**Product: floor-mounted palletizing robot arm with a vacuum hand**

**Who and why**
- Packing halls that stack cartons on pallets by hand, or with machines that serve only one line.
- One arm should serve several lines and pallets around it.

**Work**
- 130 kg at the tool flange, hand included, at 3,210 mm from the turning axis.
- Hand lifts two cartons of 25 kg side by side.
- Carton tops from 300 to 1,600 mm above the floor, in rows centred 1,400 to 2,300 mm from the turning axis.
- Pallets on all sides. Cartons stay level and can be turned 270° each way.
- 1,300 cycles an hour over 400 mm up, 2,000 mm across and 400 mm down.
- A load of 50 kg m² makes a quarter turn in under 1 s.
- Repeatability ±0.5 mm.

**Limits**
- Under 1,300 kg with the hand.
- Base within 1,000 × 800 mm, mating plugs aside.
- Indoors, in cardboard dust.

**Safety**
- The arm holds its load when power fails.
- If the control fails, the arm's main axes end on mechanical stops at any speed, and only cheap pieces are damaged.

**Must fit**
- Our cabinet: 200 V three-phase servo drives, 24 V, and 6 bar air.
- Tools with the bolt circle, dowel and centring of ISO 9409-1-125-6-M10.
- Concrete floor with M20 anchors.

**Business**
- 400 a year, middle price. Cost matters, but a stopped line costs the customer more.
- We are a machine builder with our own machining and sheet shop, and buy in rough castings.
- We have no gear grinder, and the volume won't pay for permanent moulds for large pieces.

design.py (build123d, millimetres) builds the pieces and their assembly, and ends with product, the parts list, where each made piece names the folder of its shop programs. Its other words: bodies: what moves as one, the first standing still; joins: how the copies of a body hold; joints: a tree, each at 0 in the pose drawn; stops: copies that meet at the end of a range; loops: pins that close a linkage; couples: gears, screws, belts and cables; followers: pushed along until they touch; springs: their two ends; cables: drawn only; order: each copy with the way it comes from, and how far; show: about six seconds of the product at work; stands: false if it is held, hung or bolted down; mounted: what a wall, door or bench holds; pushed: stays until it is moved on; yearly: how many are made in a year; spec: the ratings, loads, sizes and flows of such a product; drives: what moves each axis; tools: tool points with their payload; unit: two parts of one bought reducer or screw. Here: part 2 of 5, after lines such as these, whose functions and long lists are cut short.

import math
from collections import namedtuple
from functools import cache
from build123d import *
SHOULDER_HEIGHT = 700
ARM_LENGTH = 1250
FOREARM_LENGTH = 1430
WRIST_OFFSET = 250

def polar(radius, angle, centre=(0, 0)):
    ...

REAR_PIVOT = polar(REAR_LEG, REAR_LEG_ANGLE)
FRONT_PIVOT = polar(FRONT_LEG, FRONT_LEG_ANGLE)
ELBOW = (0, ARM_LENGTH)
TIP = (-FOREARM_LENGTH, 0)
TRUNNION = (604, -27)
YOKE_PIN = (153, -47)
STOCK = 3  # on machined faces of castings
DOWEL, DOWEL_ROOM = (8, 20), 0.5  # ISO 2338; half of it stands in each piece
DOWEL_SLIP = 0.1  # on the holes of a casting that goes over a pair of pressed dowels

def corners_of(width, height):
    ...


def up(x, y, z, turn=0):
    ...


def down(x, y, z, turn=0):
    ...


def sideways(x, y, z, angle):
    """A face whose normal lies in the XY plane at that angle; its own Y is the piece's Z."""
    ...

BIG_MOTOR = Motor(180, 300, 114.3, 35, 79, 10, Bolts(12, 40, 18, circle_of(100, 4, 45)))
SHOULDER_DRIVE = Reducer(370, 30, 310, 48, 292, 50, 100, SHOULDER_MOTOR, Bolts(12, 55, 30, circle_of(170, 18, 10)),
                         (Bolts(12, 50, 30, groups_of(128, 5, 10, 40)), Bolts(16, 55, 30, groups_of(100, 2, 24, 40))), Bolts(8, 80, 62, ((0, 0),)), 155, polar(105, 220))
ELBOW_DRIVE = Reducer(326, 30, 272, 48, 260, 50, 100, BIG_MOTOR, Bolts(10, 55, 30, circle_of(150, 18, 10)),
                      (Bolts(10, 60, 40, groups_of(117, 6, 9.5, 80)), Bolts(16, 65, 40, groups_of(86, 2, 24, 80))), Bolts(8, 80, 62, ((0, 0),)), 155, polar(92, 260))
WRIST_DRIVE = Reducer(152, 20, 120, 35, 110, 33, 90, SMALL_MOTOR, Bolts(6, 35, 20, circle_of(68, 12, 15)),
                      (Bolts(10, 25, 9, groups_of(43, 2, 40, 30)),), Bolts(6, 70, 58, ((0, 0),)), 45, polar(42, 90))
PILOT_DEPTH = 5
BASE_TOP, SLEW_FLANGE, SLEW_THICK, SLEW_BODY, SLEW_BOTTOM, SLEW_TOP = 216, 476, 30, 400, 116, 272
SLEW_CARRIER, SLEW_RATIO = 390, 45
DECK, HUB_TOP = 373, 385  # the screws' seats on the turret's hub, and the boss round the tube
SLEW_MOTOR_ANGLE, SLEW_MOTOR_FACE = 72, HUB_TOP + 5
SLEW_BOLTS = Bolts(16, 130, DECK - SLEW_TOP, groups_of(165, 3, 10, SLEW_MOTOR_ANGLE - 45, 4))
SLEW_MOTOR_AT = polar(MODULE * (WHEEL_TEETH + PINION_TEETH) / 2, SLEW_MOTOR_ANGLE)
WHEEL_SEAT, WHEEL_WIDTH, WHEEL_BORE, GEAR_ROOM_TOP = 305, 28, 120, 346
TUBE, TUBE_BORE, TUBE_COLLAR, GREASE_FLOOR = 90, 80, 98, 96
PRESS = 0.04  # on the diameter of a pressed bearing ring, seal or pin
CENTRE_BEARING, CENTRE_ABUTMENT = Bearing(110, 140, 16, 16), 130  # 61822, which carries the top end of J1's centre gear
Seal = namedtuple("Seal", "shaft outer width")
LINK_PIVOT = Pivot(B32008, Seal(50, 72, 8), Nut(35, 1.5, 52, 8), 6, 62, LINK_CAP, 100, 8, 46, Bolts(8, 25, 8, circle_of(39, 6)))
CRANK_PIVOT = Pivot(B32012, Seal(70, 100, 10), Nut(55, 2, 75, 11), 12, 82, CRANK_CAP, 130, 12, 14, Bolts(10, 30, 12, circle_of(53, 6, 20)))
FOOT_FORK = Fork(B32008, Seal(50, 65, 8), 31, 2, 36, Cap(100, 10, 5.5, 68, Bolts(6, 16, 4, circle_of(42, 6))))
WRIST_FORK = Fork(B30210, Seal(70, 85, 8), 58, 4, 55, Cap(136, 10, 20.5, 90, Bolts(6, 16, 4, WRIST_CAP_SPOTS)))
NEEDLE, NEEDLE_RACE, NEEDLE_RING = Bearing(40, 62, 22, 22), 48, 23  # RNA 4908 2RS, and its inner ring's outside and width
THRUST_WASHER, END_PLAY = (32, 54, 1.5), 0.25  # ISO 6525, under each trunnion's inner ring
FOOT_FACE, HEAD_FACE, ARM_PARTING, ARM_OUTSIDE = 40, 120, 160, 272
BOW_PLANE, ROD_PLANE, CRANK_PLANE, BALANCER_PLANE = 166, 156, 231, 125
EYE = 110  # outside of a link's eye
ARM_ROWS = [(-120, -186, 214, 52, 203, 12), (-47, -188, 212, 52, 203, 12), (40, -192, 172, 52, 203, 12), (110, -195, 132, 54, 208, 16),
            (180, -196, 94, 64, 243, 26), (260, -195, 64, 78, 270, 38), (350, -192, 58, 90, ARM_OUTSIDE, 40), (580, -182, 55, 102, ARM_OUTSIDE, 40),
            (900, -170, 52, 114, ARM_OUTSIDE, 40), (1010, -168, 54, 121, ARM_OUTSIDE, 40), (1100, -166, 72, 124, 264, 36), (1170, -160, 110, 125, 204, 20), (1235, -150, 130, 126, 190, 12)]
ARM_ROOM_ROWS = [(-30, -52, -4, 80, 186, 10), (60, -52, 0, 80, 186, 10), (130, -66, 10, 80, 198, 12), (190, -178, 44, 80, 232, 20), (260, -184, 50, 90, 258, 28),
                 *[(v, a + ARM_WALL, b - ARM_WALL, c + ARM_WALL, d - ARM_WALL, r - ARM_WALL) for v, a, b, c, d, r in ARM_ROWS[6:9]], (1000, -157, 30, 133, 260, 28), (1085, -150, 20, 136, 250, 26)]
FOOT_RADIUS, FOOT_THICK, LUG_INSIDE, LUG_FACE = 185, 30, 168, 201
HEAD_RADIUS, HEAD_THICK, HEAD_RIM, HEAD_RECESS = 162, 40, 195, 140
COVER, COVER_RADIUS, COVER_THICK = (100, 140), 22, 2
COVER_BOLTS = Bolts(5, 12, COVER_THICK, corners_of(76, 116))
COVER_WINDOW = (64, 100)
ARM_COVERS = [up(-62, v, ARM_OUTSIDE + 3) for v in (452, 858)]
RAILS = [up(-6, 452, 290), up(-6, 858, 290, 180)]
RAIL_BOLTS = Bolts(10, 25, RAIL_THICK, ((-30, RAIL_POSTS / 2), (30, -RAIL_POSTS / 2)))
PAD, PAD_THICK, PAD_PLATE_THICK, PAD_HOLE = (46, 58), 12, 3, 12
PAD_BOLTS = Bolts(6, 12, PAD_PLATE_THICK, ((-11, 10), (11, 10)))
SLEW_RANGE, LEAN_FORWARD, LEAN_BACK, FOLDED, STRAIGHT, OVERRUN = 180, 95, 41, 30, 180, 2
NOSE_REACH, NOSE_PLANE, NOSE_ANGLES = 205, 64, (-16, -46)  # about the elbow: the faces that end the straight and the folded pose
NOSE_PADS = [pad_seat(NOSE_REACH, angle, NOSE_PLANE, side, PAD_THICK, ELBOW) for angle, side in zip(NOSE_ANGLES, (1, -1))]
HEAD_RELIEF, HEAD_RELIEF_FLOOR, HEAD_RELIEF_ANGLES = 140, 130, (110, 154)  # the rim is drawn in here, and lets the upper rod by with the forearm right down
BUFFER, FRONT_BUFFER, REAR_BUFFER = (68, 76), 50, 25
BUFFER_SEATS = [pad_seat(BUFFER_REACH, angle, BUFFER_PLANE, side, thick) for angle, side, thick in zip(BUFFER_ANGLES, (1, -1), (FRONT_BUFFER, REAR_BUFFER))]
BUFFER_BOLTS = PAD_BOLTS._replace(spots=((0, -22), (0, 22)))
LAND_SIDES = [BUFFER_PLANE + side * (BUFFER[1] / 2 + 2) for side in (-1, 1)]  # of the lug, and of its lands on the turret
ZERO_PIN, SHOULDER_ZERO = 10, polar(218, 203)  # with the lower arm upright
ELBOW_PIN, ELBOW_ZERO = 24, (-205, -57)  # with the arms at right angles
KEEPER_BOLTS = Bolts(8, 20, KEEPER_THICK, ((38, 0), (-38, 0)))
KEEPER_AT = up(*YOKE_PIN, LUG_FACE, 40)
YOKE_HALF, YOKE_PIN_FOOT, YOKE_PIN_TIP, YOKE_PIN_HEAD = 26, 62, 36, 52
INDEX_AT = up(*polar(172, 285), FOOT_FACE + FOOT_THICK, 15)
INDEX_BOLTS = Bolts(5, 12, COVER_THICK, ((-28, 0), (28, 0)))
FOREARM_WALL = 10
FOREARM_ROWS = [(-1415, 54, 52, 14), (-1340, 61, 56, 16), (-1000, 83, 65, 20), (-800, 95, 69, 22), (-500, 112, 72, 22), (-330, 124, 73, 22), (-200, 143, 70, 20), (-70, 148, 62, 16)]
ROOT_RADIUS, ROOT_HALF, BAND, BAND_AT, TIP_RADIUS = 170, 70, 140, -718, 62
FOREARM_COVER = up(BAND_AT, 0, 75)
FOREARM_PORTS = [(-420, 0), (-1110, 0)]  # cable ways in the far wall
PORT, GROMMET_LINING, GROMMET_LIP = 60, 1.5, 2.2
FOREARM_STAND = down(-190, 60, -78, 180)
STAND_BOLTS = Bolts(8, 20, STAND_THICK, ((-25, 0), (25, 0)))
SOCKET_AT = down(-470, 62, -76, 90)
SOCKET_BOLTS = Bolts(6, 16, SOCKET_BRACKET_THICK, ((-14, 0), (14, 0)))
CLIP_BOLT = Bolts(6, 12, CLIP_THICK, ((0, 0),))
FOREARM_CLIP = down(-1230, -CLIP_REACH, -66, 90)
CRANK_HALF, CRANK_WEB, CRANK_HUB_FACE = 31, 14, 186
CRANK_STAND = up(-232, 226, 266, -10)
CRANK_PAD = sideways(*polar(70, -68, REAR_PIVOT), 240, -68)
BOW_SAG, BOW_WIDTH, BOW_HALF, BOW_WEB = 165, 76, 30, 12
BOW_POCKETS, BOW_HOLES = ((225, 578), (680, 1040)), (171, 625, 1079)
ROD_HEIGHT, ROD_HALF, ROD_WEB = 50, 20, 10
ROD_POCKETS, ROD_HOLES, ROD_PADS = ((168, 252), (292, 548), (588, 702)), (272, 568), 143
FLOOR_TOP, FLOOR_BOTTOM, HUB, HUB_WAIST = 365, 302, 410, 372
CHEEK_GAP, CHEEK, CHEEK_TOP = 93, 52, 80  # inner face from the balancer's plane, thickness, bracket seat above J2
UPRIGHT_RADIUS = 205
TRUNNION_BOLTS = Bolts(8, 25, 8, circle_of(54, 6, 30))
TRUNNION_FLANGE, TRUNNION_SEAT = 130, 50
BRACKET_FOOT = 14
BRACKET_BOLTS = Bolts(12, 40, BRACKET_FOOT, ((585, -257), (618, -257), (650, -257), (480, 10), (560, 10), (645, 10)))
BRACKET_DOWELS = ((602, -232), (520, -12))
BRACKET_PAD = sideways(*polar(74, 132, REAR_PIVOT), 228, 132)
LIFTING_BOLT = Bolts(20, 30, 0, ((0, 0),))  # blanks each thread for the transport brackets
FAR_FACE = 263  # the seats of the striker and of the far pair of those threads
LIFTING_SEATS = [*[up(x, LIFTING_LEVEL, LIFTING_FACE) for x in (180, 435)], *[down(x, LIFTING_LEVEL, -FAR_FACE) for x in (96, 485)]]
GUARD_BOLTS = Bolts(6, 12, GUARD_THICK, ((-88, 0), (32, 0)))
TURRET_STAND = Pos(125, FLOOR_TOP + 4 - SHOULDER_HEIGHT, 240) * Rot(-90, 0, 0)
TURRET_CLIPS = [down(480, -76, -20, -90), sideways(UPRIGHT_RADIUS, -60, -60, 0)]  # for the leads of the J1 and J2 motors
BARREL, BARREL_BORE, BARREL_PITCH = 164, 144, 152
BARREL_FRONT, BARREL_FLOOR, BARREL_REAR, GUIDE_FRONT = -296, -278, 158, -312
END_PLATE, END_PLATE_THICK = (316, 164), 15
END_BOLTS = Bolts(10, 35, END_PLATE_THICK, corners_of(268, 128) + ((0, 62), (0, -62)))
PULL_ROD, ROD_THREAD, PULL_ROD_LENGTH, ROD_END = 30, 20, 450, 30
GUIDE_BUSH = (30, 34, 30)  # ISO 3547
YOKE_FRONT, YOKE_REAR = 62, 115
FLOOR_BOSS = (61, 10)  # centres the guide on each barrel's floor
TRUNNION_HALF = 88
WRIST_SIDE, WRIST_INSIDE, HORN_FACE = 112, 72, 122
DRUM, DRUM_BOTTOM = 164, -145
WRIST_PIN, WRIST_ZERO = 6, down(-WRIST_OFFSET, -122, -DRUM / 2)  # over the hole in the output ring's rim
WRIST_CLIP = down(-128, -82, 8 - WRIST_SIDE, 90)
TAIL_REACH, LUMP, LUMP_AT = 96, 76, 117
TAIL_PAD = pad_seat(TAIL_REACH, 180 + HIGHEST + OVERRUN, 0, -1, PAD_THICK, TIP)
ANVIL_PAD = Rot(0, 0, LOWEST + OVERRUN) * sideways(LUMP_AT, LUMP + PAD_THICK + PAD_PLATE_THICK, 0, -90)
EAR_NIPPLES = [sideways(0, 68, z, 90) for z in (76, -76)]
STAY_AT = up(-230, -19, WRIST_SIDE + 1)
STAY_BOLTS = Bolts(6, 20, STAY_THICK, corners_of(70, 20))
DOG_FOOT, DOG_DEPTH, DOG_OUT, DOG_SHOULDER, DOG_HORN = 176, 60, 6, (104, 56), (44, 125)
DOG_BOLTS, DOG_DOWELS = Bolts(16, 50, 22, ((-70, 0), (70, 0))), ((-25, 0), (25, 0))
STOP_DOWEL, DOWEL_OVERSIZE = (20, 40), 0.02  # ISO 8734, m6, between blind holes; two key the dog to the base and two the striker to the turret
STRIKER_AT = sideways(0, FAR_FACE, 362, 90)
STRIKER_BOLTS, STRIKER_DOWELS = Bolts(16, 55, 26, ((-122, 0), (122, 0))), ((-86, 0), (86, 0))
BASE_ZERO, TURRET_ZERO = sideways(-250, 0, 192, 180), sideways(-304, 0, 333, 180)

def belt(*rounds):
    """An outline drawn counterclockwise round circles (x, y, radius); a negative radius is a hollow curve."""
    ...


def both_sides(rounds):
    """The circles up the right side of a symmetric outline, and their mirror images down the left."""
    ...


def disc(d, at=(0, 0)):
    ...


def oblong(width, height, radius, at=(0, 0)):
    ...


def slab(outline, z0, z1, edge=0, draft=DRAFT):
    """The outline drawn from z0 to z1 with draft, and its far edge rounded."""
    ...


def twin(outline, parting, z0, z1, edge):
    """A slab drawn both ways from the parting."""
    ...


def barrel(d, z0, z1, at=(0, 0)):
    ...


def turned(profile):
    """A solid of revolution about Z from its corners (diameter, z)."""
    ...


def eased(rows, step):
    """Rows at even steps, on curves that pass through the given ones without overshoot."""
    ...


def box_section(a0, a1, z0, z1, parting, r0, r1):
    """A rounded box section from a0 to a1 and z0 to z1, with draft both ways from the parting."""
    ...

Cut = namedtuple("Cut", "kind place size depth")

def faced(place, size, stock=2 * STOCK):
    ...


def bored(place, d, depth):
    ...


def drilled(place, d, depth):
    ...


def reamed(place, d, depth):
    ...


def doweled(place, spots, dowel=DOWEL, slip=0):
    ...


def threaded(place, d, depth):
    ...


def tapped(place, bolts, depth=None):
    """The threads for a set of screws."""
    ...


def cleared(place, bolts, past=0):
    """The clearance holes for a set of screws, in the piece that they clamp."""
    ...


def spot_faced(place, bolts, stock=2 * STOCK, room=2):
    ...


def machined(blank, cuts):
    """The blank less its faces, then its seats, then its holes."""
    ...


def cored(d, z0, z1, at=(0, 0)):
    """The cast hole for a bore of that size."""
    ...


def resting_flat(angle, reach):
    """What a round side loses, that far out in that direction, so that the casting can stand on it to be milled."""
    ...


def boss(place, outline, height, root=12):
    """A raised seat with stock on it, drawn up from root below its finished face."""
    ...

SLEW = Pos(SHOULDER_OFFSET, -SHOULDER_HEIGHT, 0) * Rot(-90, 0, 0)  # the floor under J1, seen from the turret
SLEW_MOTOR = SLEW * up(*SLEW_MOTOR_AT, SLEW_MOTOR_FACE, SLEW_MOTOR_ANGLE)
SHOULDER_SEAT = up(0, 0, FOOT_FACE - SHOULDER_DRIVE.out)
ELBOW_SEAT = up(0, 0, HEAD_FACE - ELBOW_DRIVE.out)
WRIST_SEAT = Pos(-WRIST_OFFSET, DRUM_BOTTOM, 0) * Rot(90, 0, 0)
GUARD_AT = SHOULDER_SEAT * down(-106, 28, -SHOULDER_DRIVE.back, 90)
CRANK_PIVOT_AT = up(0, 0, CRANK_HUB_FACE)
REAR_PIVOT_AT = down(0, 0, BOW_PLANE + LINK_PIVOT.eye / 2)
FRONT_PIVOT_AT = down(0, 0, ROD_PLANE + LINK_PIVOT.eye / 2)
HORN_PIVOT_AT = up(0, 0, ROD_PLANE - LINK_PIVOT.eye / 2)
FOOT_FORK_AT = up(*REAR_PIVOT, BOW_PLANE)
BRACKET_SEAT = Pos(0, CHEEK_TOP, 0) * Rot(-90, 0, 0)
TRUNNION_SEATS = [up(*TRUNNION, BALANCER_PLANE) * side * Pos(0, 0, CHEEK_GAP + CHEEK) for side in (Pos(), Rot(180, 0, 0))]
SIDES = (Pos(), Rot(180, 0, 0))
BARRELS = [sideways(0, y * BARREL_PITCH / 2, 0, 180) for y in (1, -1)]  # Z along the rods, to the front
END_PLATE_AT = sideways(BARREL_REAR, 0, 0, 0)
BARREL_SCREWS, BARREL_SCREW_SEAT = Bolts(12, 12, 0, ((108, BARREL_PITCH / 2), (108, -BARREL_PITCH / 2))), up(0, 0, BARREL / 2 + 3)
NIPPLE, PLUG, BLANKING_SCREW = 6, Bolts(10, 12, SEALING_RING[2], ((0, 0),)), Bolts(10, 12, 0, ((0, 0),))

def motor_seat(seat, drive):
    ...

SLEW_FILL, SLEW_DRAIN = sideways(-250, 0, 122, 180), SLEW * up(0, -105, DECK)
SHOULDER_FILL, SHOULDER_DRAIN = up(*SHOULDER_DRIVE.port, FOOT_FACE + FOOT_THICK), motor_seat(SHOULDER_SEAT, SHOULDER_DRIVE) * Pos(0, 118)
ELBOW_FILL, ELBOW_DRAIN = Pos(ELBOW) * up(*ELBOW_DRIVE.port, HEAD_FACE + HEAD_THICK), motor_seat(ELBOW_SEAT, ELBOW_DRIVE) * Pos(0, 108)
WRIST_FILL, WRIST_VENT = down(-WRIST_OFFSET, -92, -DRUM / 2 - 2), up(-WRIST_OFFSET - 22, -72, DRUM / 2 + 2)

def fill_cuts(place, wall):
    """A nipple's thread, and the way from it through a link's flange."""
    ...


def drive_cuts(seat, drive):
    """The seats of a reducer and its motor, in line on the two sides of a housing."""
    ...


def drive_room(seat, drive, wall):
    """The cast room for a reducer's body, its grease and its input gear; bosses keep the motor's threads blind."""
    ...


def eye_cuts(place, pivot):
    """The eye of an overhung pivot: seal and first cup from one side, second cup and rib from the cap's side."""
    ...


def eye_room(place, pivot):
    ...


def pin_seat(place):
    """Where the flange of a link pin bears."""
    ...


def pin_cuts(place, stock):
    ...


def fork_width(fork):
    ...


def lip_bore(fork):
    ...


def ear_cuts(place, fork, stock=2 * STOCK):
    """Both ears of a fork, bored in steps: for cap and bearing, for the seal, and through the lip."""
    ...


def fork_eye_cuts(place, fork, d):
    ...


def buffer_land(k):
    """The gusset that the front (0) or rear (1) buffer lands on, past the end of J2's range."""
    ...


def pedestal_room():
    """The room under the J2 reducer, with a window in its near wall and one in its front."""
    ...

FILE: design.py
@cache
def turret_casting():
    floor_level, near, far = FLOOR_TOP - SHOULDER_HEIGHT, BALANCER_PLANE + CHEEK_GAP, BALANCER_PLANE - CHEEK_GAP
    seat, back = SHOULDER_SEAT.position.Z, motor_seat(SHOULDER_SEAT, SHOULDER_DRIVE).position.Z
    floor = belt((-280, -90, 20), (-250, -190, -40), (-195, -275, 20), (60, -280, 20), (300, -250, 22), (308, 30, 20), (290, 200, 40), (130, 230, 40), (-130, 200, 40), (-280, 100, 20))
    under_floor = belt((-264, -84, 20), (-250, -190, -56), (-180, -260, 20), (60, -264, 20), (284, -236, 22), (292, 30, 20), (274, 188, 38), (130, 214, 40), (-124, 185, 40), (-264, 92, 20))
    upright = belt((0, 0, UPRIGHT_RADIUS), (10, -350, 28), (185, -350, 20))
    pedestal = belt((-92, -196, 14), (-2, -345, 14), (190, -345, 14), (190, -110, 14), (0, 0, -FOOT_RADIUS - 12))
    cheek = belt((330, -348, 10), (596, -348, 10), (900, -280, -292), (*TRUNNION, 74), (660, CHEEK_TOP - 6, 9), (566, CHEEK_TOP - 6, 9), (500, 66, -48))
    far_wall = belt((150, -348, 10), (596, -348, 10), (900, -280, -292), (*TRUNNION, 74), (660, CHEEK_TOP - 6, 9), (380, 112, -29), (335, 116, 14), (290, 116, 14), (150, 50, 14))
    with BuildPart() as turret:
        add(SLEW * slab(floor, FLOOR_BOTTOM, FLOOR_TOP, 6))
        add(SLEW * slab(under_floor, FLOOR_BOTTOM - 1, FLOOR_TOP - 20, 6), mode=Mode.SUBTRACT)
        add(SLEW * twin(disc(HUB), FLOOR_TOP - 10, SLEW_TOP - PILOT_DEPTH - STOCK, DECK + STOCK, 3))
        add(SLEW * cored(SLEW_CARRIER, 0, SLEW_TOP - STOCK), mode=Mode.SUBTRACT)
        add([boss(SLEW_MOTOR, oblong(186, 186, 40), STOCK, 40), SLEW * slab(disc(150), FLOOR_TOP, HUB_TOP, 3)])
        add(twin(upright, -60, back + 6, seat + STOCK, 10))
        add(slab(disc(290), -60, back - STOCK, 4))
        add(slab(pedestal, -30, far + 1, 8))
        add(twin(far_wall, 6, far - CHEEK, far, 6))
        add(twin(cheek, near + CHEEK / 2, near, near + CHEEK, 6))
        add([boss(place, disc(TRUNNION_FLANGE + 8), STOCK, 20) for place in TRUNNION_SEATS])
        add(slab(oblong(64, 70, 8, (316, 140)), 22, -14, 5))
        add([buffer_land(0), buffer_land(1)])
        add([boss(SLEW * TURRET_ZERO, disc(30), 0, 18), sideways(604, -319, BALANCER_PLANE, 0) * slab(disc(30), -5, 27, 5, 3)])
        # rear wall between the cheeks, open for the balancer
        rear = sideways(604, 0, 0, 0) * Rot(0, 0, 90)
        add(rear * slab(belt((far - 10, 348, 8), (far - 10, 230, 8), (far + 50, 225, -45), (near - 50, 225, -45), (near + 10, 230, 8), (near + 10, 348, 8)), -22, 0, draft=0))
        add([boss(place, oblong(80, 62, 8), STOCK, root) for place, root in zip(LIFTING_SEATS, (50, 50, 80, 50))])
        add(boss(TURRET_STAND, oblong(90, 44, 8), STOCK, 14))
        # the arch in the far wall and the pockets inside the cheeks
        add(slab(belt((245, floor_level + 56, 35), (420, floor_level + 56, 35), (400, -10, 60), (270, 5, 55)), far + 10, far - CHEEK - 10, draft=0), mode=Mode.SUBTRACT)
        add(slab(belt((385, -305, 14), (555, -305, 14), (565, -135, 14), (475, -135, 14)), near - 1, near + CHEEK - 16, 6), mode=Mode.SUBTRACT)
        add(slab(belt((490, -305, 14), (555, -305, 14), (565, -135, 14), (490, -100, 14)), far + 1, far - CHEEK + 16, 6), mode=Mode.SUBTRACT)
        add(pedestal_room(), mode=Mode.SUBTRACT)
        add(drive_room(SHOULDER_SEAT, SHOULDER_DRIVE, 26), mode=Mode.SUBTRACT)
        add(barrel(SHOULDER_DRIVE.flange + 16, seat + STOCK, far + 10), mode=Mode.SUBTRACT)
        # room for wheel and pinion, with a whole rim below it for the carrier's O-ring, and the hub's waist under the floor
        add(SLEW * (barrel(HUB + 60, FLOOR_BOTTOM - 6, FLOOR_TOP - 20) - slab(belt((0, 0, HUB_WAIST / 2), (*SLEW_MOTOR_AT, 62)), FLOOR_BOTTOM - 10, FLOOR_TOP, draft=0)) & SLEW * slab(under_floor, FLOOR_BOTTOM - 10, FLOOR_TOP - 19, draft=3), mode=Mode.SUBTRACT)
        add(SLEW * slab(belt((0, 0, 127.5), (*SLEW_MOTOR_AT, 45.5)), SLEW_TOP + 10, GEAR_ROOM_TOP, 3, 1), mode=Mode.SUBTRACT)
        add(SLEW * slab(disc(248), SLEW_TOP - 20, SLEW_TOP + 11, draft=1), mode=Mode.SUBTRACT)
        add(SLEW * cored(BIG_MOTOR.spigot, GEAR_ROOM_TOP + 14, SLEW_MOTOR_FACE + 10, SLEW_MOTOR_AT), mode=Mode.SUBTRACT)
        add(SLEW * barrel(88, GEAR_ROOM_TOP - 8, DECK, SLEW_MOTOR_AT), mode=Mode.SUBTRACT)
        add(SLEW * barrel(TUBE + 4, GEAR_ROOM_TOP - 8, HUB_TOP + 10), mode=Mode.SUBTRACT)
        add(boss(SLEW * STRIKER_AT * Pos(0, -4), oblong(290, 60, 12), STOCK, 42))
        add([resting_flat(90, UPRIGHT_RADIUS - 2), SLEW * resting_flat(90, FAR_FACE + STOCK)], mode=Mode.SUBTRACT)
        add([cored(TRUNNION_SEAT, -40, 290, TRUNNION)], mode=Mode.SUBTRACT)
    return turret.part


SLEW_SEAL, SLEW_SEAL_TOP = Seal(TUBE, 110, 12), GEAR_ROOM_TOP + 30


def turret_cuts():
    under, roof = SLEW * down(0, 0, SLEW_TOP - PILOT_DEPTH), SLEW * down(0, 0, GEAR_ROOM_TOP)
    cuts = faced(under, HUB + 20) + bored(under, SLEW_CARRIER, PILOT_DEPTH) + bored(roof, CENTRE_BEARING.outer, CENTRE_BEARING.width) + bored(roof, CENTRE_ABUTMENT, CENTRE_BEARING.width + 2)
    cuts += bored(roof * Pos(0, 0, -CENTRE_BEARING.width - 2), SLEW_SEAL.outer, SLEW_SEAL.width)
    cuts += spot_faced(SLEW * Pos(0, 0, SLEW_TOP), SLEW_BOLTS, 22) + cleared(SLEW * Pos(0, 0, SLEW_TOP), SLEW_BOLTS, 1)
    cuts += faced(SLEW_MOTOR, (183, 183, 38)) + bored(SLEW_MOTOR, BIG_MOTOR.spigot, 8) + tapped(SLEW_MOTOR, BIG_MOTOR.bolts)
    cuts += drive_cuts(SHOULDER_SEAT, SHOULDER_DRIVE) + faced(motor_seat(SHOULDER_SEAT, SHOULDER_DRIVE), 320)
    for place in TRUNNION_SEATS:
        cuts += faced(place, TRUNNION_FLANGE + 20) + bored(place, TRUNNION_SEAT, CHEEK + 1) + tapped(place, TRUNNION_BOLTS)
    cuts += faced(BRACKET_SEAT * Pos(610, -244), (150, 90, 12)) + faced(BRACKET_SEAT * Pos(535, -6), (300, 90, 12)) + tapped(BRACKET_SEAT, BRACKET_BOLTS) + doweled(BRACKET_SEAT, BRACKET_DOWELS)
    cuts += [cut for place in LIFTING_SEATS[:2] for cut in faced(place, (100, 84, 12))] + [cut for place in LIFTING_SEATS for cut in tapped(place, LIFTING_BOLT)]
    cuts += faced(TURRET_STAND, (104, 60, 12)) + tapped(TURRET_STAND, STAND_BOLTS)
    cuts += [Cut("spot", SLEW_DRAIN, 22, 2 * STOCK)] + threaded(SLEW_DRAIN, PLUG.d, 31)
    cuts += faced(SLEW * STRIKER_AT * Pos(0, -18), (510, 110, 12)) + tapped(SLEW * STRIKER_AT, STRIKER_BOLTS) + doweled(SLEW * STRIKER_AT, STRIKER_DOWELS, STOP_DOWEL)
    cuts += [cut for place in TURRET_CLIPS for cut in tapped(place, CLIP_BOLT)] + tapped(GUARD_AT, GUARD_BOLTS)
    cuts += reamed(SLEW * TURRET_ZERO, ZERO_PIN, 12) + reamed(up(*SHOULDER_ZERO, LAND_SIDES[1]), ZERO_PIN, BUFFER[1] + 6)
    return cuts + threaded(SHOULDER_DRAIN, PLUG.d, 30)


def make_turret():
    return machined(turret_casting(), turret_cuts())


@cache
def link_bracket_casting():
    eye, ear = BOW_PLANE + FOOT_FORK.half_eye + FOOT_FORK.gap, BOW_PLANE + fork_width(FOOT_FORK)
    far_eye, far_ear, foot = 2 * BOW_PLANE - eye, 2 * BOW_PLANE - ear, CHEEK_TOP - STOCK
    near_leg = belt((*REAR_PIVOT, 68), (536, foot + 10, 10), (658, foot + 10, 10), (648, 152, 20))
    near_pocket = belt((*REAR_PIVOT, 57), (542, foot + 30, 10), (650, foot + 27, 10), (640, 150, 17))
    far_leg = belt((*REAR_PIVOT, 68), (404, foot + 10, 10), (658, foot + 10, 10), (648, 190, 20))
    bridge = belt((*REAR_PIVOT, 67), (654, 186, 12), (650, 200, 15))
    with BuildPart() as bracket:
        add(twin(near_leg, 228, 212, 247, 4))
        add(twin(far_leg, 20, 0, 38, 5))
        add(slab(bridge, 20, far_eye - 6, 8, 0.6))
        add([slab(disc(116, REAR_PIVOT), 220, eye, 3), slab(disc(116, REAR_PIVOT), far_ear, far_eye, 3)])
        add(slab(oblong(62, 46, 10, (633, 192)), 60, 224, draft=0))
        add(slab(near_pocket, 250, ear - 2, 3), mode=Mode.SUBTRACT)
        add(slab(disc(FOOT_FORK.cap.d + 4, REAR_PIVOT), ear - 8, ear + STOCK))
        add([BRACKET_SEAT * slab(oblong(118, 56, 8, (612, -244)), -STOCK, BRACKET_FOOT + STOCK, 3), BRACKET_SEAT * slab(oblong(276, 56, 8, (530, -4)), -STOCK, BRACKET_FOOT + STOCK, 3)])
        add(boss(BRACKET_PAD * Pos(0, 2), oblong(44, 32, 5), 0, 15))
        add(slab(disc(FOOT_FORK.cap.d + 14, REAR_PIVOT), -10, far_ear - STOCK, 2, 1), mode=Mode.SUBTRACT)
        add(resting_flat(90, REAR_PIVOT[1] + 66), mode=Mode.SUBTRACT)
        add(cored(lip_bore(FOOT_FORK), 0, 260, REAR_PIVOT), mode=Mode.SUBTRACT)
        add([BRACKET_SEAT * barrel(26, BRACKET_FOOT + STOCK, 300, spot) for spot in BRACKET_BOLTS.spots[3:]], mode=Mode.SUBTRACT)
    return bracket.part


def link_bracket_cuts():
    under = BRACKET_SEAT * Rot(180, 0, 0)
    return (faced(under * Pos(600, 240), (200, 110, 32)) + faced(under * Pos(530, 10), (330, 110, 32)) + spot_faced(BRACKET_SEAT, BRACKET_BOLTS) + cleared(BRACKET_SEAT, BRACKET_BOLTS, 1)
            + doweled(under, [(x, -y) for x, y in BRACKET_DOWELS], DOWEL, DOWEL_SLIP) + ear_cuts(FOOT_FORK_AT, FOOT_FORK) + tapped(BRACKET_PAD, PAD_BOLTS, 11))


def make_link_bracket():
    return machined(link_bracket_casting(), link_bracket_cuts())


def arm_loft(rows, inner_radius):
    return Solid.make_loft([Plane.XZ.offset(-v) * box_section(front, rear, inner, outer, ARM_PARTING, inner_radius, r) for v, front, rear, inner, outer, r in eased(rows, 34)])


@cache
def arm_room():
    return arm_loft(ARM_ROOM_ROWS, 8)


def behind(seat, width):
    """The round corners behind the two ends of a pad's seat."""
    return [(*tuple((seat * Pos(side * (width / 2 - 4), 0, -6)).position)[:2], 6) for side in (-1, 1)]


def head_relief(radius):
    """What lies outside that radius, and outside its two tangents, at the front of the head."""
    first, last = HEAD_RELIEF_ANGLES
    ends = [(*polar(110, angle + turn, polar(radius + 10, angle, ELBOW)), 10) for angle, turn in ((first, -90), (last, 90))]
    return slab(belt(ends[0], (*polar(300, (first + last) / 2, ELBOW), 10), ends[1], (*ELBOW, -radius)), HEAD_RELIEF_FLOOR, 300, draft=0)


@cache
def lower_arm_casting():
    flange, recess = FOOT_FACE + FOOT_THICK + STOCK, HEAD_FACE + HEAD_THICK + STOCK
    below_lug = belt((-152, -250, 20), (300, -250, 10), (300, -10, 10), (226, -10, 10), (*YOKE_PIN, -58), (76, -112, 36), (-8, -14, -56), (-84, 100, 20), (-152, 100, 20))
    slot = belt((46, -200, 20), (300, -200, 20), (300, 150, 20), (82, 150, 20), (40, 20, 22))
    window = belt((116, 42, 32), (52, 108, 34))
    scoop = belt((46, 1175, 30), (98, 1005, 30), (260, 1005, 20), (260, 1175, 20))
    nose = belt((10, 860, 20), (215, 900, -160), (230, 1152, 16), (40, 1148, 20))
    with BuildPart() as arm:
        add(arm_loft(ARM_ROWS, 14))
        add(slab(below_lug, 30, 290, draft=0), mode=Mode.SUBTRACT)
        add(slab(slot, LUG_INSIDE, 30, draft=0), mode=Mode.SUBTRACT)
        add(sideways(-220, 0, 0, 180) * slab(belt((30, 126, 20), (140, 126, 20), (140, 260, 20), (-60, 260, 20), (-72, 130, -78)), 0, -110, draft=0), mode=Mode.SUBTRACT)
        add(slab(window, 290, 30, draft=0), mode=Mode.SUBTRACT)
        add(twin(belt((0, 0, FOOT_RADIUS), (62, 250, 34), (-10, 262, 36), (-150, 170, 40)), FOOT_FACE + 14, FOOT_FACE - 2, flange, 4))
        add(slab(disc(2 * FOOT_RADIUS - 8), FOOT_FACE + 10, FOOT_FACE - PILOT_DEPTH - STOCK, 2))
        add(slab(belt((-227, -103, 26), (-150, -105, 16), (-165, -30, 22)), FOOT_FACE + 6, 109, 5))
        add(slab(disc(76, YOKE_PIN), FOOT_FACE + 10, BALANCER_PLANE - YOKE_HALF - 3, 3))
        add(boss(KEEPER_AT, oblong(104, 76, 36), STOCK + 2, 20))
        add(slab(scoop, 290, HEAD_RIM + 1, 20, 3), mode=Mode.SUBTRACT)
        add(twin(disc(2 * HEAD_RADIUS, ELBOW), ARM_PARTING - 8, HEAD_FACE - PILOT_DEPTH - STOCK, HEAD_RIM - 1, 8))
        add(twin(nose, ARM_PARTING - 4, HEAD_FACE + 7, HEAD_RIM - 5, 14))
        add(slab(belt(*behind(NOSE_PADS[0], PAD[0]), *behind(NOSE_PADS[1], PAD[0])), NOSE_PLANE - PAD[1] / 2 - 2, HEAD_FACE + 24, 3, 0))
        add(slab(belt(*behind(BUFFER_SEATS[0], BUFFER[0]), *behind(BUFFER_SEATS[1], BUFFER[0])), 88, LAND_SIDES[0], 3, 0))
        add(twin(oblong(20, 34, 7, (52, 700)), ARM_PARTING, ARM_PARTING - 17, ARM_PARTING + 17, 5))
        add(twin(belt((ELBOW_ZERO[0], ARM_LENGTH + ELBOW_ZERO[1], 27), (-140, 1130, 14), (-140, 1235, 14)), 122, 116, 129, 3))
        add(slab(disc(2 * HEAD_RECESS + 8, ELBOW), 290, recess, 5) - head_relief(HEAD_RELIEF - 10), mode=Mode.SUBTRACT)
        add(head_relief(HEAD_RELIEF), mode=Mode.SUBTRACT)
        add([boss(place, oblong(COVER[0] + 6, COVER[1] + 6, COVER_RADIUS), STOCK, 11) for place in ARM_COVERS])
        add([boss(place * Pos(spot), disc(32), STOCK, 38) for place in RAILS for spot in RAIL_BOLTS.spots])
        add([cored(SHOULDER_DRIVE.carrier, 0, FOOT_FACE - STOCK), cored(ELBOW_DRIVE.carrier, 0, HEAD_FACE - STOCK, ELBOW)], mode=Mode.SUBTRACT)
        add(arm_room(), mode=Mode.SUBTRACT)
        add([place * slab(oblong(*COVER_WINDOW, 16), 10, -24, draft=0) for place in ARM_COVERS], mode=Mode.SUBTRACT)
        add(Pos(-210, 215, 128) * Rot(0, 90, 0) * slab(oblong(44, 70, 20), 0, 330, draft=0), mode=Mode.SUBTRACT)
        add(cored(YOKE_PIN_HEAD, LUG_INSIDE - 5, 220, YOKE_PIN), mode=Mode.SUBTRACT)
    return arm.part


STUB_AT = CRANK_PIVOT_AT * Pos(0, 0, -CRANK_PIVOT.reach - CRANK_PIVOT.flange_thick)
STUB_PILOT = 60


def lower_arm_cuts():
    foot, head = up(0, 0, FOOT_FACE), up(*ELBOW, HEAD_FACE)
    cuts = []
    for place, drive, d in ((foot, SHOULDER_DRIVE, 2 * FOOT_RADIUS), (head, ELBOW_DRIVE, 2 * HEAD_RADIUS + 20)):
        rim = place * down(0, 0, -PILOT_DEPTH)
        cuts += faced(rim, d) + bored(rim, drive.carrier, PILOT_DEPTH)
        for bolts in drive.link_bolts:
            cuts += cleared(place, bolts, 1) + (spot_faced(place, bolts) if place is foot else [])
    stub = Pos(ELBOW) * STUB_AT
    cuts += faced(stub, 2 * HEAD_RELIEF - 26) + bored(stub, STUB_PILOT, 8) + tapped(stub, CRANK_PIVOT.pin_bolts)
    cuts += faced(KEEPER_AT, 130, 10) + bored(KEEPER_AT, YOKE_PIN_HEAD, LUG_FACE - LUG_INSIDE + 1) + bored(KEEPER_AT, YOKE_PIN_TIP, LUG_FACE - YOKE_PIN_FOOT) + tapped(KEEPER_AT, KEEPER_BOLTS)
    for place in ARM_COVERS:
        cuts += faced(place, (COVER[0] + 12, COVER[1] + 8, 12)) + tapped(place, COVER_BOLTS, 16)
    for place in RAILS:
        cuts += [Cut("spot", place * Pos(spot), 40, 2 * STOCK) for spot in RAIL_BOLTS.spots] + tapped(place, RAIL_BOLTS)
    cuts += drilled(up(-227, -103, 109), 24, 66) + reamed(Pos(ELBOW) * up(*ELBOW_ZERO, 129), ELBOW_PIN, 15) + tapped(INDEX_AT, INDEX_BOLTS) + faced(INDEX_AT * Pos(0, -8), (90, 44, 10))
    cuts += [Cut("spot", ARM_PLUG, 24, 2 * STOCK)] + tapped(ARM_PLUG, BLANKING_SCREW) + [cut for angle in (250, 315) for cut in threaded(up(*polar(174, angle), FOOT_FACE + FOOT_THICK + STOCK), 8, 14)]
    cuts += [cut for place in BUFFER_SEATS for cut in tapped(place, BUFFER_BOLTS)] + reamed(down(*SHOULDER_ZERO, FOOT_FACE + 6), ZERO_PIN, 16)
    cuts += [Cut("spot", place, 22, 2 * STOCK) for place in (SHOULDER_FILL, FOOT_PLUG)] + tapped(FOOT_PLUG, BLANKING_SCREW) + fill_cuts(SHOULDER_FILL, FOOT_THICK) + fill_cuts(ELBOW_FILL, HEAD_THICK)
    return cuts + [cut for place in NOSE_PADS for cut in tapped(place, PAD_BOLTS)]


ARM_PLUG, FOOT_PLUG = up(-17, -46, LUG_FACE), up(-66, -110, FOOT_FACE + FOOT_THICK)


def make_lower_arm():
    return machined(lower_arm_casting(), lower_arm_cuts())


def forearm_loft(grow, first, last):
    rows = [row for row in eased(FOREARM_ROWS, 35) if first <= row[0] <= last]
    return Solid.make_loft([Plane.YZ.offset(x) * box_section(-h - grow, h + grow, -w - grow, w + grow, 0, r + grow, r + grow) for x, h, w, r in rows])


@cache
def forearm_room():
    return forearm_loft(-FOREARM_WALL, -1385, -100) - barrel(ELBOW_DRIVE.flange + 4, -ROOT_HALF, ROOT_HALF)


def buffer_lug(angle, side):
    """A lug on the root whose face lies at that angle about the elbow, and whose back slopes away to that side."""
    corners = (ROOT_RADIUS - 20, 6), (NOSE_REACH + PAD[0] / 2 - 8, 6), (NOSE_REACH + PAD[0] / 2 - 10, 36), (ROOT_RADIUS - 34, 76)
    return Rot(0, 0, angle) * twin(belt(*[(x, side * y, 6) for x, y in corners[::side]]), 0, -20, ROOT_HALF - 1, 3)


@cache
def forearm_casting():
    back = motor_seat(ELBOW_SEAT, ELBOW_DRIVE).position.Z
    with BuildPart() as arm:
        add(forearm_loft(0, -FOREARM_LENGTH, 0))
        add(Solid.make_loft([Plane.YZ.offset(BAND_AT + x) * box_section(-100 - grow - x / 18, 100 + grow + x / 18, -70 - grow, 70 + grow, 0, 22, 22)
                             for x, grow in ((-BAND / 2 - 12, -3), (-BAND / 2, 3), (BAND / 2, 3), (BAND / 2 + 12, -3))], ruled=True))
        add(twin(belt((0, 0, ROOT_RADIUS), (-150, 100, 52), (-150, -100, 52)), 0, -ROOT_HALF, ROOT_HALF + STOCK + 1, 5))
        add(twin(disc(2 * TIP_RADIUS, TIP), 0, -WRIST_FORK.half_eye - STOCK, WRIST_FORK.half_eye + STOCK, 3))
        add(boss(FOREARM_COVER, oblong(COVER[0] + 6, COVER[1] + 6, COVER_RADIUS), STOCK, 10))
        add([boss(up(x, 0, 75), disc(34), 0, 10) for x in (-380, -280)])
        add([boss(FOREARM_STAND, oblong(90, 40, 10), STOCK, 14), boss(SOCKET_AT, oblong(54, 36, 8), STOCK, 10), boss(FOREARM_CLIP * Pos(10, 0), oblong(44, 24, 8), STOCK, 14)])
        add([buffer_lug(angle + opening - 90, side) for angle, opening, side in zip(NOSE_ANGLES, (STRAIGHT + OVERRUN, FOLDED - OVERRUN), (1, -1))])
        add(boss(up(*ELBOW_ZERO, 78), disc(56), 0, 20))
        add(Pos(TIP) * twin(belt((LUMP_AT + 18, LUMP - 8, 8), (LUMP_AT - 18, LUMP - 8, 8), (LUMP_AT - 40, 40, 10), (LUMP_AT + 40, 42, 10)), 0, -PAD[1] / 2, PAD[1] / 2, 4))
        add(twin(belt(*behind(TAIL_PAD, PAD[0] + 2), (*polar(106, 222, TIP), 12), (*polar(48, 268, TIP), 10), (*polar(40, 240, TIP), 6)), 0, -PAD[1] / 2 - 2, PAD[1] / 2 + 2, 2))
        add(forearm_room(), mode=Mode.SUBTRACT)
        add(drive_room(ELBOW_SEAT, ELBOW_DRIVE, 26), mode=Mode.SUBTRACT)
        add(slab(disc(276), -ROOT_HALF - 1, back - STOCK, 6, 3), mode=Mode.SUBTRACT)
        add(FOREARM_COVER * slab(oblong(*COVER_WINDOW, 16), 10, -24, draft=0), mode=Mode.SUBTRACT)
        add([barrel(PORT, -90, -30, spot) for spot in FOREARM_PORTS], mode=Mode.SUBTRACT)
        add(cored(WRIST_FORK.bearing.bore, -70, 70, TIP), mode=Mode.SUBTRACT)
    return arm.part


def forearm_cuts():
    cuts = drive_cuts(ELBOW_SEAT, ELBOW_DRIVE) + faced(motor_seat(ELBOW_SEAT, ELBOW_DRIVE), 254) + fork_eye_cuts(Pos(TIP), WRIST_FORK, 2 * TIP_RADIUS + 20)
    cuts += faced(FOREARM_COVER, (COVER[0] + 16, COVER[1] + 16, 12)) + tapped(FOREARM_COVER, COVER_BOLTS) + faced(FOREARM_STAND, (110, 60, 12)) + tapped(FOREARM_STAND, STAND_BOLTS, 22)
    cuts += threaded(up(-380, 0, 75), 12, 16) + threaded(up(-280, 0, 75), 12, 16) + faced(SOCKET_AT, (70, 52, 12)) + tapped(SOCKET_AT, SOCKET_BOLTS, 17)
    cuts += faced(FOREARM_CLIP * Pos(10, 0), (60, 40, 12)) + tapped(FOREARM_CLIP, CLIP_BOLT) + bored(up(*ELBOW_ZERO, 78), ELBOW_PIN, 12)
    return cuts + tapped(TAIL_PAD, PAD_BOLTS) + threaded(ELBOW_DRAIN, PLUG.d, 30)


def make_forearm():
    return machined(forearm_casting(), forearm_cuts())

@cache
def crank_casting():
    low, high = CRANK_PLANE - CRANK_HALF, CRANK_PLANE + CRANK_HALF
    outline = belt((0, 0, 68), (112, 10, -40), (475, -14, -200), (*REAR_PIVOT, 60), (60, 790, -610), (*FRONT_PIVOT, 60), (-134, -30, -60))
    recess = belt((0, 0, -84), (92, 70, 9), (475, -14, -213), (440, 216, 14), (436, 240, 14), (60, 790, -624), (-244, 214, 16), (-278, 166, 14), (-100, 48, 10))
    with BuildPart() as crank:
        add(twin(outline, CRANK_PLANE, low, high, 4))
        add([slab(recess, face + way, CRANK_PLANE + way * CRANK_WEB / 2, 5, 3) for face, way in ((low, -1), (high, 1))], mode=Mode.SUBTRACT)
        add(twin(disc(146), CRANK_PLANE, CRANK_HUB_FACE - STOCK, CRANK_HUB_FACE + CRANK_PIVOT.eye + STOCK, 2))
        add(twin(disc(132, REAR_PIVOT), CRANK_PLANE, low - STOCK, high + 6, 3))
        add(twin(disc(128, FRONT_PIVOT), CRANK_PLANE, FRONT_PIVOT_AT.position.Z + 3 - STOCK, high + 2, 3))
        add(slab(disc(40, (115, 129)), CRANK_PLANE, CRANK_PLANE + 14, 2, 3))
        add(CRANK_STAND * slab(oblong(78, 28, 13), -35, STOCK, 2))
        add(boss(CRANK_PAD * Pos(0, 4), oblong(44, 44, 5), 0, 11))
        window = belt((0, 0, -88), (66, 88, 14), (40, 116, 18), (-40, 116, 18), (-62, 92, 14))
        add([slab(window, CRANK_PLANE, CRANK_PLANE + way * 12, draft=0) for way in (1, -1)], mode=Mode.SUBTRACT)
        add(eye_room(CRANK_PIVOT_AT, CRANK_PIVOT), mode=Mode.SUBTRACT)
        for at, pivot in ((REAR_PIVOT, REAR_PIVOT_AT), (FRONT_PIVOT, FRONT_PIVOT_AT)):
            add(slab(disc(LINK_PIVOT.flange + 2, at), 280, pin_seat(pivot).position.Z + STOCK, 2), mode=Mode.SUBTRACT)
            add(cored(LINK_PIVOT.seal.shaft, 170, 280, at), mode=Mode.SUBTRACT)
    return crank.part


def crank_cuts():
    return (eye_cuts(CRANK_PIVOT_AT, CRANK_PIVOT) + pin_cuts(Pos(REAR_PIVOT) * REAR_PIVOT_AT, 30) + pin_cuts(Pos(FRONT_PIVOT) * FRONT_PIVOT_AT, 34)
            + faced(CRANK_STAND, (96, 44, 12)) + tapped(CRANK_STAND, STAND_BOLTS) + threaded(up(115, 129, CRANK_PLANE + 14), 12, 26) + tapped(CRANK_PAD, PAD_BOLTS, 11))


def make_crank():
    return machined(crank_casting(), crank_cuts())


BOW_RADIUS = (ARM_LENGTH ** 2 / 4 + BOW_SAG ** 2) / (2 * BOW_SAG)
BOW_CENTRE = (BOW_SAG - BOW_RADIUS, ARM_LENGTH / 2)


def on_bow(height, out=0):
    return polar(BOW_RADIUS + out, math.degrees(math.asin((height - BOW_CENTRE[1]) / BOW_RADIUS)), BOW_CENTRE)


def bow_band(first, last, width, radius):
    """A stretch of the bow between two heights, with round corners."""
    inset, edge = width / 2 - radius, width / 2 - 0.1
    low, high = [[(*on_bow(h, side * inset), radius) for side in (1, -1)] for h in (first + radius, last - radius)]
    return belt(low[0], (*BOW_CENTRE, BOW_RADIUS + edge), high[0], high[1], (*BOW_CENTRE, edge - BOW_RADIUS + 0.2), low[1])


def bow_pocket(first, last, z0, z1):
    with BuildPart() as room:
        extrude(Pos(0, 0, z0) * bow_band(first, last, BOW_WIDTH - 18, 16), abs(z1 - z0), dir=(0, 0, z1 - z0))
        draft(room.faces().filter_by(Plane.XY, reverse=True), Plane((0, 0, z0), z_dir=(0, 0, z1 - z0)), 3)
        fillet(room.faces().sort_by(Axis.Z)[-1 if z1 > z0 else 0].edges(), 6)
    return room.part


@cache
def bow_link_casting():
    low, high, eye = BOW_PLANE - BOW_HALF, BOW_PLANE + BOW_HALF, LINK_PIVOT.eye / 2 + STOCK
    half_arc = math.degrees(math.asin(ARM_LENGTH / 2 / BOW_RADIUS)) - 0.5
    section = up(*BOW_CENTRE, 0, -half_arc - 90) * (Plane.YZ * Face(box_section(BOW_RADIUS - BOW_WIDTH / 2, BOW_RADIUS + BOW_WIDTH / 2, low, high, BOW_PLANE, 5, 5)))
    with BuildPart() as link:
        revolve(section, Axis((*BOW_CENTRE, 0), (0, 0, 1)), 2 * half_arc)
        add([twin(disc(EYE, at), BOW_PLANE, BOW_PLANE - eye, BOW_PLANE + eye, 2) for at in ((0, 0), ELBOW)])
        for face, way in ((low, -1), (high, 1)):
            add([bow_pocket(*span, face + way, BOW_PLANE + way * BOW_WEB / 2) for span in BOW_POCKETS], mode=Mode.SUBTRACT)
            add([slab(belt((*on_bow(h - 22), 17), (*on_bow(h + 22), 17)), face - way, face + 2 * way, 1, 10) for h in BOW_HOLES])
        add([cored(FOOT_FORK.bearing.bore, 120, 210), eye_room(Pos(ELBOW) * REAR_PIVOT_AT, LINK_PIVOT)], mode=Mode.SUBTRACT)
    return link.part


def bow_link_cuts():
    return (fork_eye_cuts(down(0, 0, BOW_PLANE), FOOT_FORK, EYE + 14) + eye_cuts(Pos(ELBOW) * REAR_PIVOT_AT, LINK_PIVOT)
            + [cut for h in BOW_HOLES for cut in threaded(up(*on_bow(h), BOW_PLANE + BOW_HALF + 2), 12, 20)])


def make_bow_link():
    return machined(bow_link_casting(), bow_link_cuts())


@cache
def upper_rod_casting():
    low, high, eye, blend = ROD_PLANE - ROD_HALF, ROD_PLANE + ROD_HALF, LINK_PIVOT.eye / 2 + STOCK, 150
    neck = [(-104, ROD_HEIGHT / 2 + blend), (104 - FOREARM_LENGTH, ROD_HEIGHT / 2 + blend)]
    outline = belt((0, 0, EYE / 2 - 3), *[(x, y, -blend) for x, y in neck], (*TIP, EYE / 2 - 3), *[(x, -y, -blend) for x, y in neck[::-1]])
    spans = [span for a, b in ROD_POCKETS for span in ((-b, -a), (a - FOREARM_LENGTH, b - FOREARM_LENGTH))]
    with BuildPart() as rod:
        add(twin(outline, ROD_PLANE, low, high, 4))
        add([twin(disc(EYE, at), ROD_PLANE, ROD_PLANE - eye, ROD_PLANE + eye, 2) for at in ((0, 0), TIP)])
        for face, way in ((low, -1), (high, 1)):
            add([slab(oblong(b - a, ROD_HEIGHT - 16, 13, ((a + b) / 2, 0)), face + way, ROD_PLANE + way * ROD_WEB / 2, 5, 3) for a, b in spans], mode=Mode.SUBTRACT)
            add([slab(disc(32, (x, 0)), face - way, face + 2 * way, 1, 10) for x in rod_holes()])
            add([slab(oblong(42, 34, 12, (x, 0)), face - way, face + 2 * way, 1, 10) for x in (-ROD_PADS, ROD_PADS - FOREARM_LENGTH)])
        add([eye_room(FRONT_PIVOT_AT, LINK_PIVOT), eye_room(Pos(TIP) * HORN_PIVOT_AT, LINK_PIVOT)], mode=Mode.SUBTRACT)
    return rod.part


def rod_holes():
    return [x for a in ROD_HOLES for x in (-a, a - FOREARM_LENGTH)]


def upper_rod_cuts():
    face = ROD_PLANE + ROD_HALF
    return (eye_cuts(FRONT_PIVOT_AT, LINK_PIVOT) + eye_cuts(Pos(TIP) * HORN_PIVOT_AT, LINK_PIVOT) + [cut for x in rod_holes() for cut in threaded(up(x, 0, face + 2), 12, 20)]
            + [cut for y in (-12, 12) for cut in threaded(up(-FOREARM_LENGTH / 2, y, face), 8, 14)])


def make_upper_rod():
    return machined(upper_rod_casting(), upper_rod_cuts())


@cache
def wrist_casting():
    inner, outer = WRIST_FORK.half_eye + WRIST_FORK.gap, fork_width(WRIST_FORK)
    side = belt((0, 0, 56), (*FRONT_PIVOT, 44), (-340, -16, 24), (-198, -60, -20), (-158, -100, 20))
    ear = belt((0, 0, 66), (-165, -52, 12), (-158, -100, 20))
    seat_foot = tuple((ANVIL_PAD * Pos(-PAD[0] / 2 - 1, 0, 8)).position)[:2]
    anvil = belt((-162, -56, 6), (-136, -56, 6), (-122, -8, -8), (PAD[0] / 2 - TAIL_REACH - 8, 5, 5), (*seat_foot, -8), behind(ANVIL_PAD, PAD[0] + 2)[1], (-162, 68, 6))
    deck = -WRIST_DRIVE.back
    with BuildPart() as wrist:
        add(twin(side, 88, WRIST_INSIDE, WRIST_SIDE, 9))
        add(slab(belt((-92, 60, 14), (-254, 166, 14), (-334, 140, 14), (-330, 10, 14), (-110, -20, 14)), WRIST_INSIDE - 1, WRIST_SIDE - 16, 6, 3), mode=Mode.SUBTRACT)
        add(twin(ear, -88, -WRIST_INSIDE, -WRIST_SIDE + 8, 8))
        add([turn * twin(disc(138), 88, inner, outer + STOCK, 3) for turn in SIDES])
        add(twin(disc(EYE + 2, FRONT_PIVOT), 92, WRIST_INSIDE + 4, HORN_FACE + STOCK, 3))
        add(WRIST_SEAT * turned([(0, STOCK), (WRIST_DRIVE.flange, STOCK), (WRIST_DRIVE.flange, -6), (DRUM - 4, -10), (DRUM, -16), (DRUM, deck + 10), (0, deck + 10)]))
        add([WRIST_SEAT * slab(oblong(150, 166, 14, (0, 6)), deck + 22, deck + 3, 3), boss(motor_seat(WRIST_SEAT, WRIST_DRIVE), oblong(131, 131, 24), STOCK, 8)])
        add(slab(belt((-172, -56, 10), (-158, -100, 18), (-134, -92, 12), (-140, -52, 10)), -90, 90, draft=0))
        add(slab(anvil, WRIST_SIDE - 14, -PAD[1] / 2 - 3, 3, 0))
        add(slab(oblong(140, 34, 8, (-WRIST_OFFSET, -50)), 66, 84, draft=0) - WRIST_SEAT * slab(oblong(142, 142, 10), deck + 3, deck - 60, draft=0))
        add([boss(WRIST_FILL, disc(26), STOCK, 14), boss(WRIST_VENT, oblong(32, 34, 6), STOCK, 20), boss(STAY_AT, oblong(92, 38, 6), STOCK, 8)])
        add(drive_room(WRIST_SEAT, WRIST_DRIVE, 14), mode=Mode.SUBTRACT)
        add([cored(lip_bore(WRIST_FORK), -130, 130), cored(LINK_PIVOT.seal.shaft, 60, 130, FRONT_PIVOT)], mode=Mode.SUBTRACT)
    return wrist.part


WRIST_PLUG = up(-86, -27, WRIST_SIDE - 1)


def wrist_cuts():
    cuts = ear_cuts(Pos(), WRIST_FORK) + pin_cuts(Pos(FRONT_PIVOT) * HORN_PIVOT_AT, 10) + drive_cuts(WRIST_SEAT, WRIST_DRIVE) + faced(motor_seat(WRIST_SEAT, WRIST_DRIVE), (134, 134, 25))
    cuts += faced(STAY_AT, (110, 56, 12)) + tapped(STAY_AT, STAY_BOLTS) + [Cut("spot", place, 22, 2 * STOCK) for place in (WRIST_FILL, WRIST_VENT, WRIST_PLUG)]
    cuts += [cut for place in EAR_NIPPLES for cut in [Cut("spot", place, 18, 2 * STOCK)] + threaded(place, NIPPLE, 26)] + tapped(WRIST_CLIP, CLIP_BOLT) + reamed(WRIST_ZERO, WRIST_PIN, 8)
    return cuts + threaded(WRIST_FILL, NIPPLE, 33) + threaded(WRIST_VENT, PLUG.d, 40) + tapped(WRIST_PLUG, BLANKING_SCREW) + tapped(ANVIL_PAD, PAD_BOLTS)


def make_wrist_housing():
    return machined(wrist_casting(), wrist_cuts())


def barrel_room(place):
    d, height = FLOOR_BOSS
    return place * (slab(disc(BARREL_BORE), -BARREL_REAR - 10, -BARREL_FLOOR, 1.5, 0) - slab(disc(d), 1 - BARREL_FLOOR, -BARREL_FLOOR - height, 2, 3))


@cache
def balancer_casting():
    front, rear = -BARREL_FRONT, -BARREL_REAR
    with BuildPart() as housing:
        add(BARRELS[0] * Pos(BARREL_PITCH / 2, 0) * slab(belt((-BARREL_PITCH / 2, 0, BARREL / 2), (0, -92, -34), (BARREL_PITCH / 2, 0, BARREL / 2), (0, 92, -34)), rear + 5, front, 18, 0))
        add([place * slab(disc(62), front - 5, -GUIDE_FRONT + STOCK, 3, 5) for place in BARRELS])
        add(END_PLATE_AT * slab(oblong(END_PLATE[0] + 3, END_PLATE[1] + 3, 27), STOCK, -32, 6, 0))
        add([side * slab(disc(92), 0, TRUNNION_HALF + STOCK, 3, 3) for side in SIDES])
        add([side * slab(disc(38, (-235, 0)), 0, 88, 4, 3) for side in SIDES])
        add([side * slab(oblong(50, 46, 8, (BARREL_REAR - 30, 0)), 0, 78, 4, 3) for side in SIDES])
        add([boss(BARREL_SCREW_SEAT * Pos(spot), disc(34), STOCK, 12) for spot in BARREL_SCREWS.spots])
        add([Pos(70, y * (BARREL_PITCH + BARREL - 16) / 2, 0) * Rot(-90 * y, 0, 0) * slab(disc(38), 0, 24, 4, 3) for y in (1, -1)])
        add([barrel_room(place) for place in BARRELS], mode=Mode.SUBTRACT)
        add([sideways(BARREL_FRONT, *spot, 180) * slab(disc(34), 1, -2, 1, 10) for spot in corners_of(222, 70)], mode=Mode.SUBTRACT)
        add([place * cored(PULL_ROD + 1, front - 40, front + 30) for place in BARRELS], mode=Mode.SUBTRACT)
    return housing.part


RING_FOOT = TRUNNION_HALF - (NEEDLE.width + NEEDLE_RING) / 2  # the inner end of a trunnion's ring
WASHER_FLOOR = RING_FOOT - END_PLAY - THRUST_WASHER[2]


def balancer_cuts():
    cuts = faced(END_PLATE_AT, (360, 210, 32)) + tapped(END_PLATE_AT, END_BOLTS)
    for place in BARRELS:
        mouth = place * Pos(0, 0, -GUIDE_FRONT)
        cuts += faced(mouth, 76) + bored(mouth, GUIDE_BUSH[1], GUIDE_BUSH[2] + 1) + bored(mouth, PULL_ROD + 1, BARREL_FLOOR + FLOOR_BOSS[1] - GUIDE_FRONT + 1)
    for side in SIDES:
        mouth = side * Pos(0, 0, TRUNNION_HALF)
        cuts += faced(mouth, 110) + bored(mouth, NEEDLE.outer - PRESS, NEEDLE.width) + bored(mouth, THRUST_WASHER[1] + 0.2, TRUNNION_HALF - WASHER_FLOOR)
    return cuts + spot_faced(BARREL_SCREW_SEAT, BARREL_SCREWS) + tapped(BARREL_SCREW_SEAT, BARREL_SCREWS, 19)


def make_balancer_housing():
    return machined(balancer_casting(), balancer_cuts())


@cache
def yoke_casting():
    reach = BARREL_PITCH / 2 + 16
    outline = belt((0, 0, 44), (38, -68, -24), (YOKE_FRONT + 14, -reach, 14), (YOKE_REAR + STOCK - 10, -reach - 4, 10),
                   (YOKE_REAR + STOCK - 10, reach + 4, 10), (YOKE_FRONT + 14, reach, 14), (38, 68, -24))
    with BuildPart() as yoke:
        add(twin(outline, 0, 1 - YOKE_HALF, YOKE_HALF - 1, 8))
        add(twin(disc(84), 0, -YOKE_HALF - STOCK, YOKE_HALF + STOCK, 2))
        add(cored(NEEDLE.outer - 6, -40, 40), mode=Mode.SUBTRACT)
    return yoke.part


YOKE_RODS = [sideways(YOKE_REAR, y * BARREL_PITCH / 2, 0, 0) for y in (1, -1)]


def yoke_cuts():
    near, far = [side * Pos(0, 0, YOKE_HALF) for side in SIDES]
    return (faced(near, 100) + faced(far, 100) + bored(near, NEEDLE.outer - PRESS, YOKE_HALF + NEEDLE.width / 2) + bored(near, NEEDLE.outer - 6, 2 * YOKE_HALF + 1) + faced(sideways(YOKE_REAR, 0, 0, 0), (260, 80, 32))
            + [cut for place in YOKE_RODS for cut in threaded(place, ROD_THREAD, ROD_END + 4)])


def make_yoke():
    return machined(yoke_casting(), yoke_cuts())


@cache
def stop_dog_casting():
    (shoulder, rise), (horn, top), foot = DOG_SHOULDER, DOG_HORN, DOG_BOLTS.grip + STOCK
    side = [(DOG_FOOT / 2 - 4, 4 - STOCK, 4), (DOG_FOOT / 2 - 4, foot - 4, 4), (shoulder / 2 + 4, foot + 4, -4), (shoulder / 2 - 20, rise - 14, 14), (horn / 2 + 8, rise + 8, -8), (horn / 2 - 6, top - 6, 6)]
    with BuildPart() as dog:
        add(sideways(0, -DOG_OUT, 0, -90) * twin(belt(*both_sides(side)), 0, -DOG_DEPTH / 2, DOG_DEPTH / 2, 3))
    return dog.part


def stop_dog_cuts():
    under = down(0, 0, 0)
    return faced(under, (220, 110, 32)) + doweled(under, DOG_DOWELS, STOP_DOWEL, DOWEL_SLIP) + spot_faced(Pos(), DOG_BOLTS) + cleared(Pos(), DOG_BOLTS, 1)


def make_stop_dog():
    return machined(stop_dog_casting(), stop_dog_cuts())
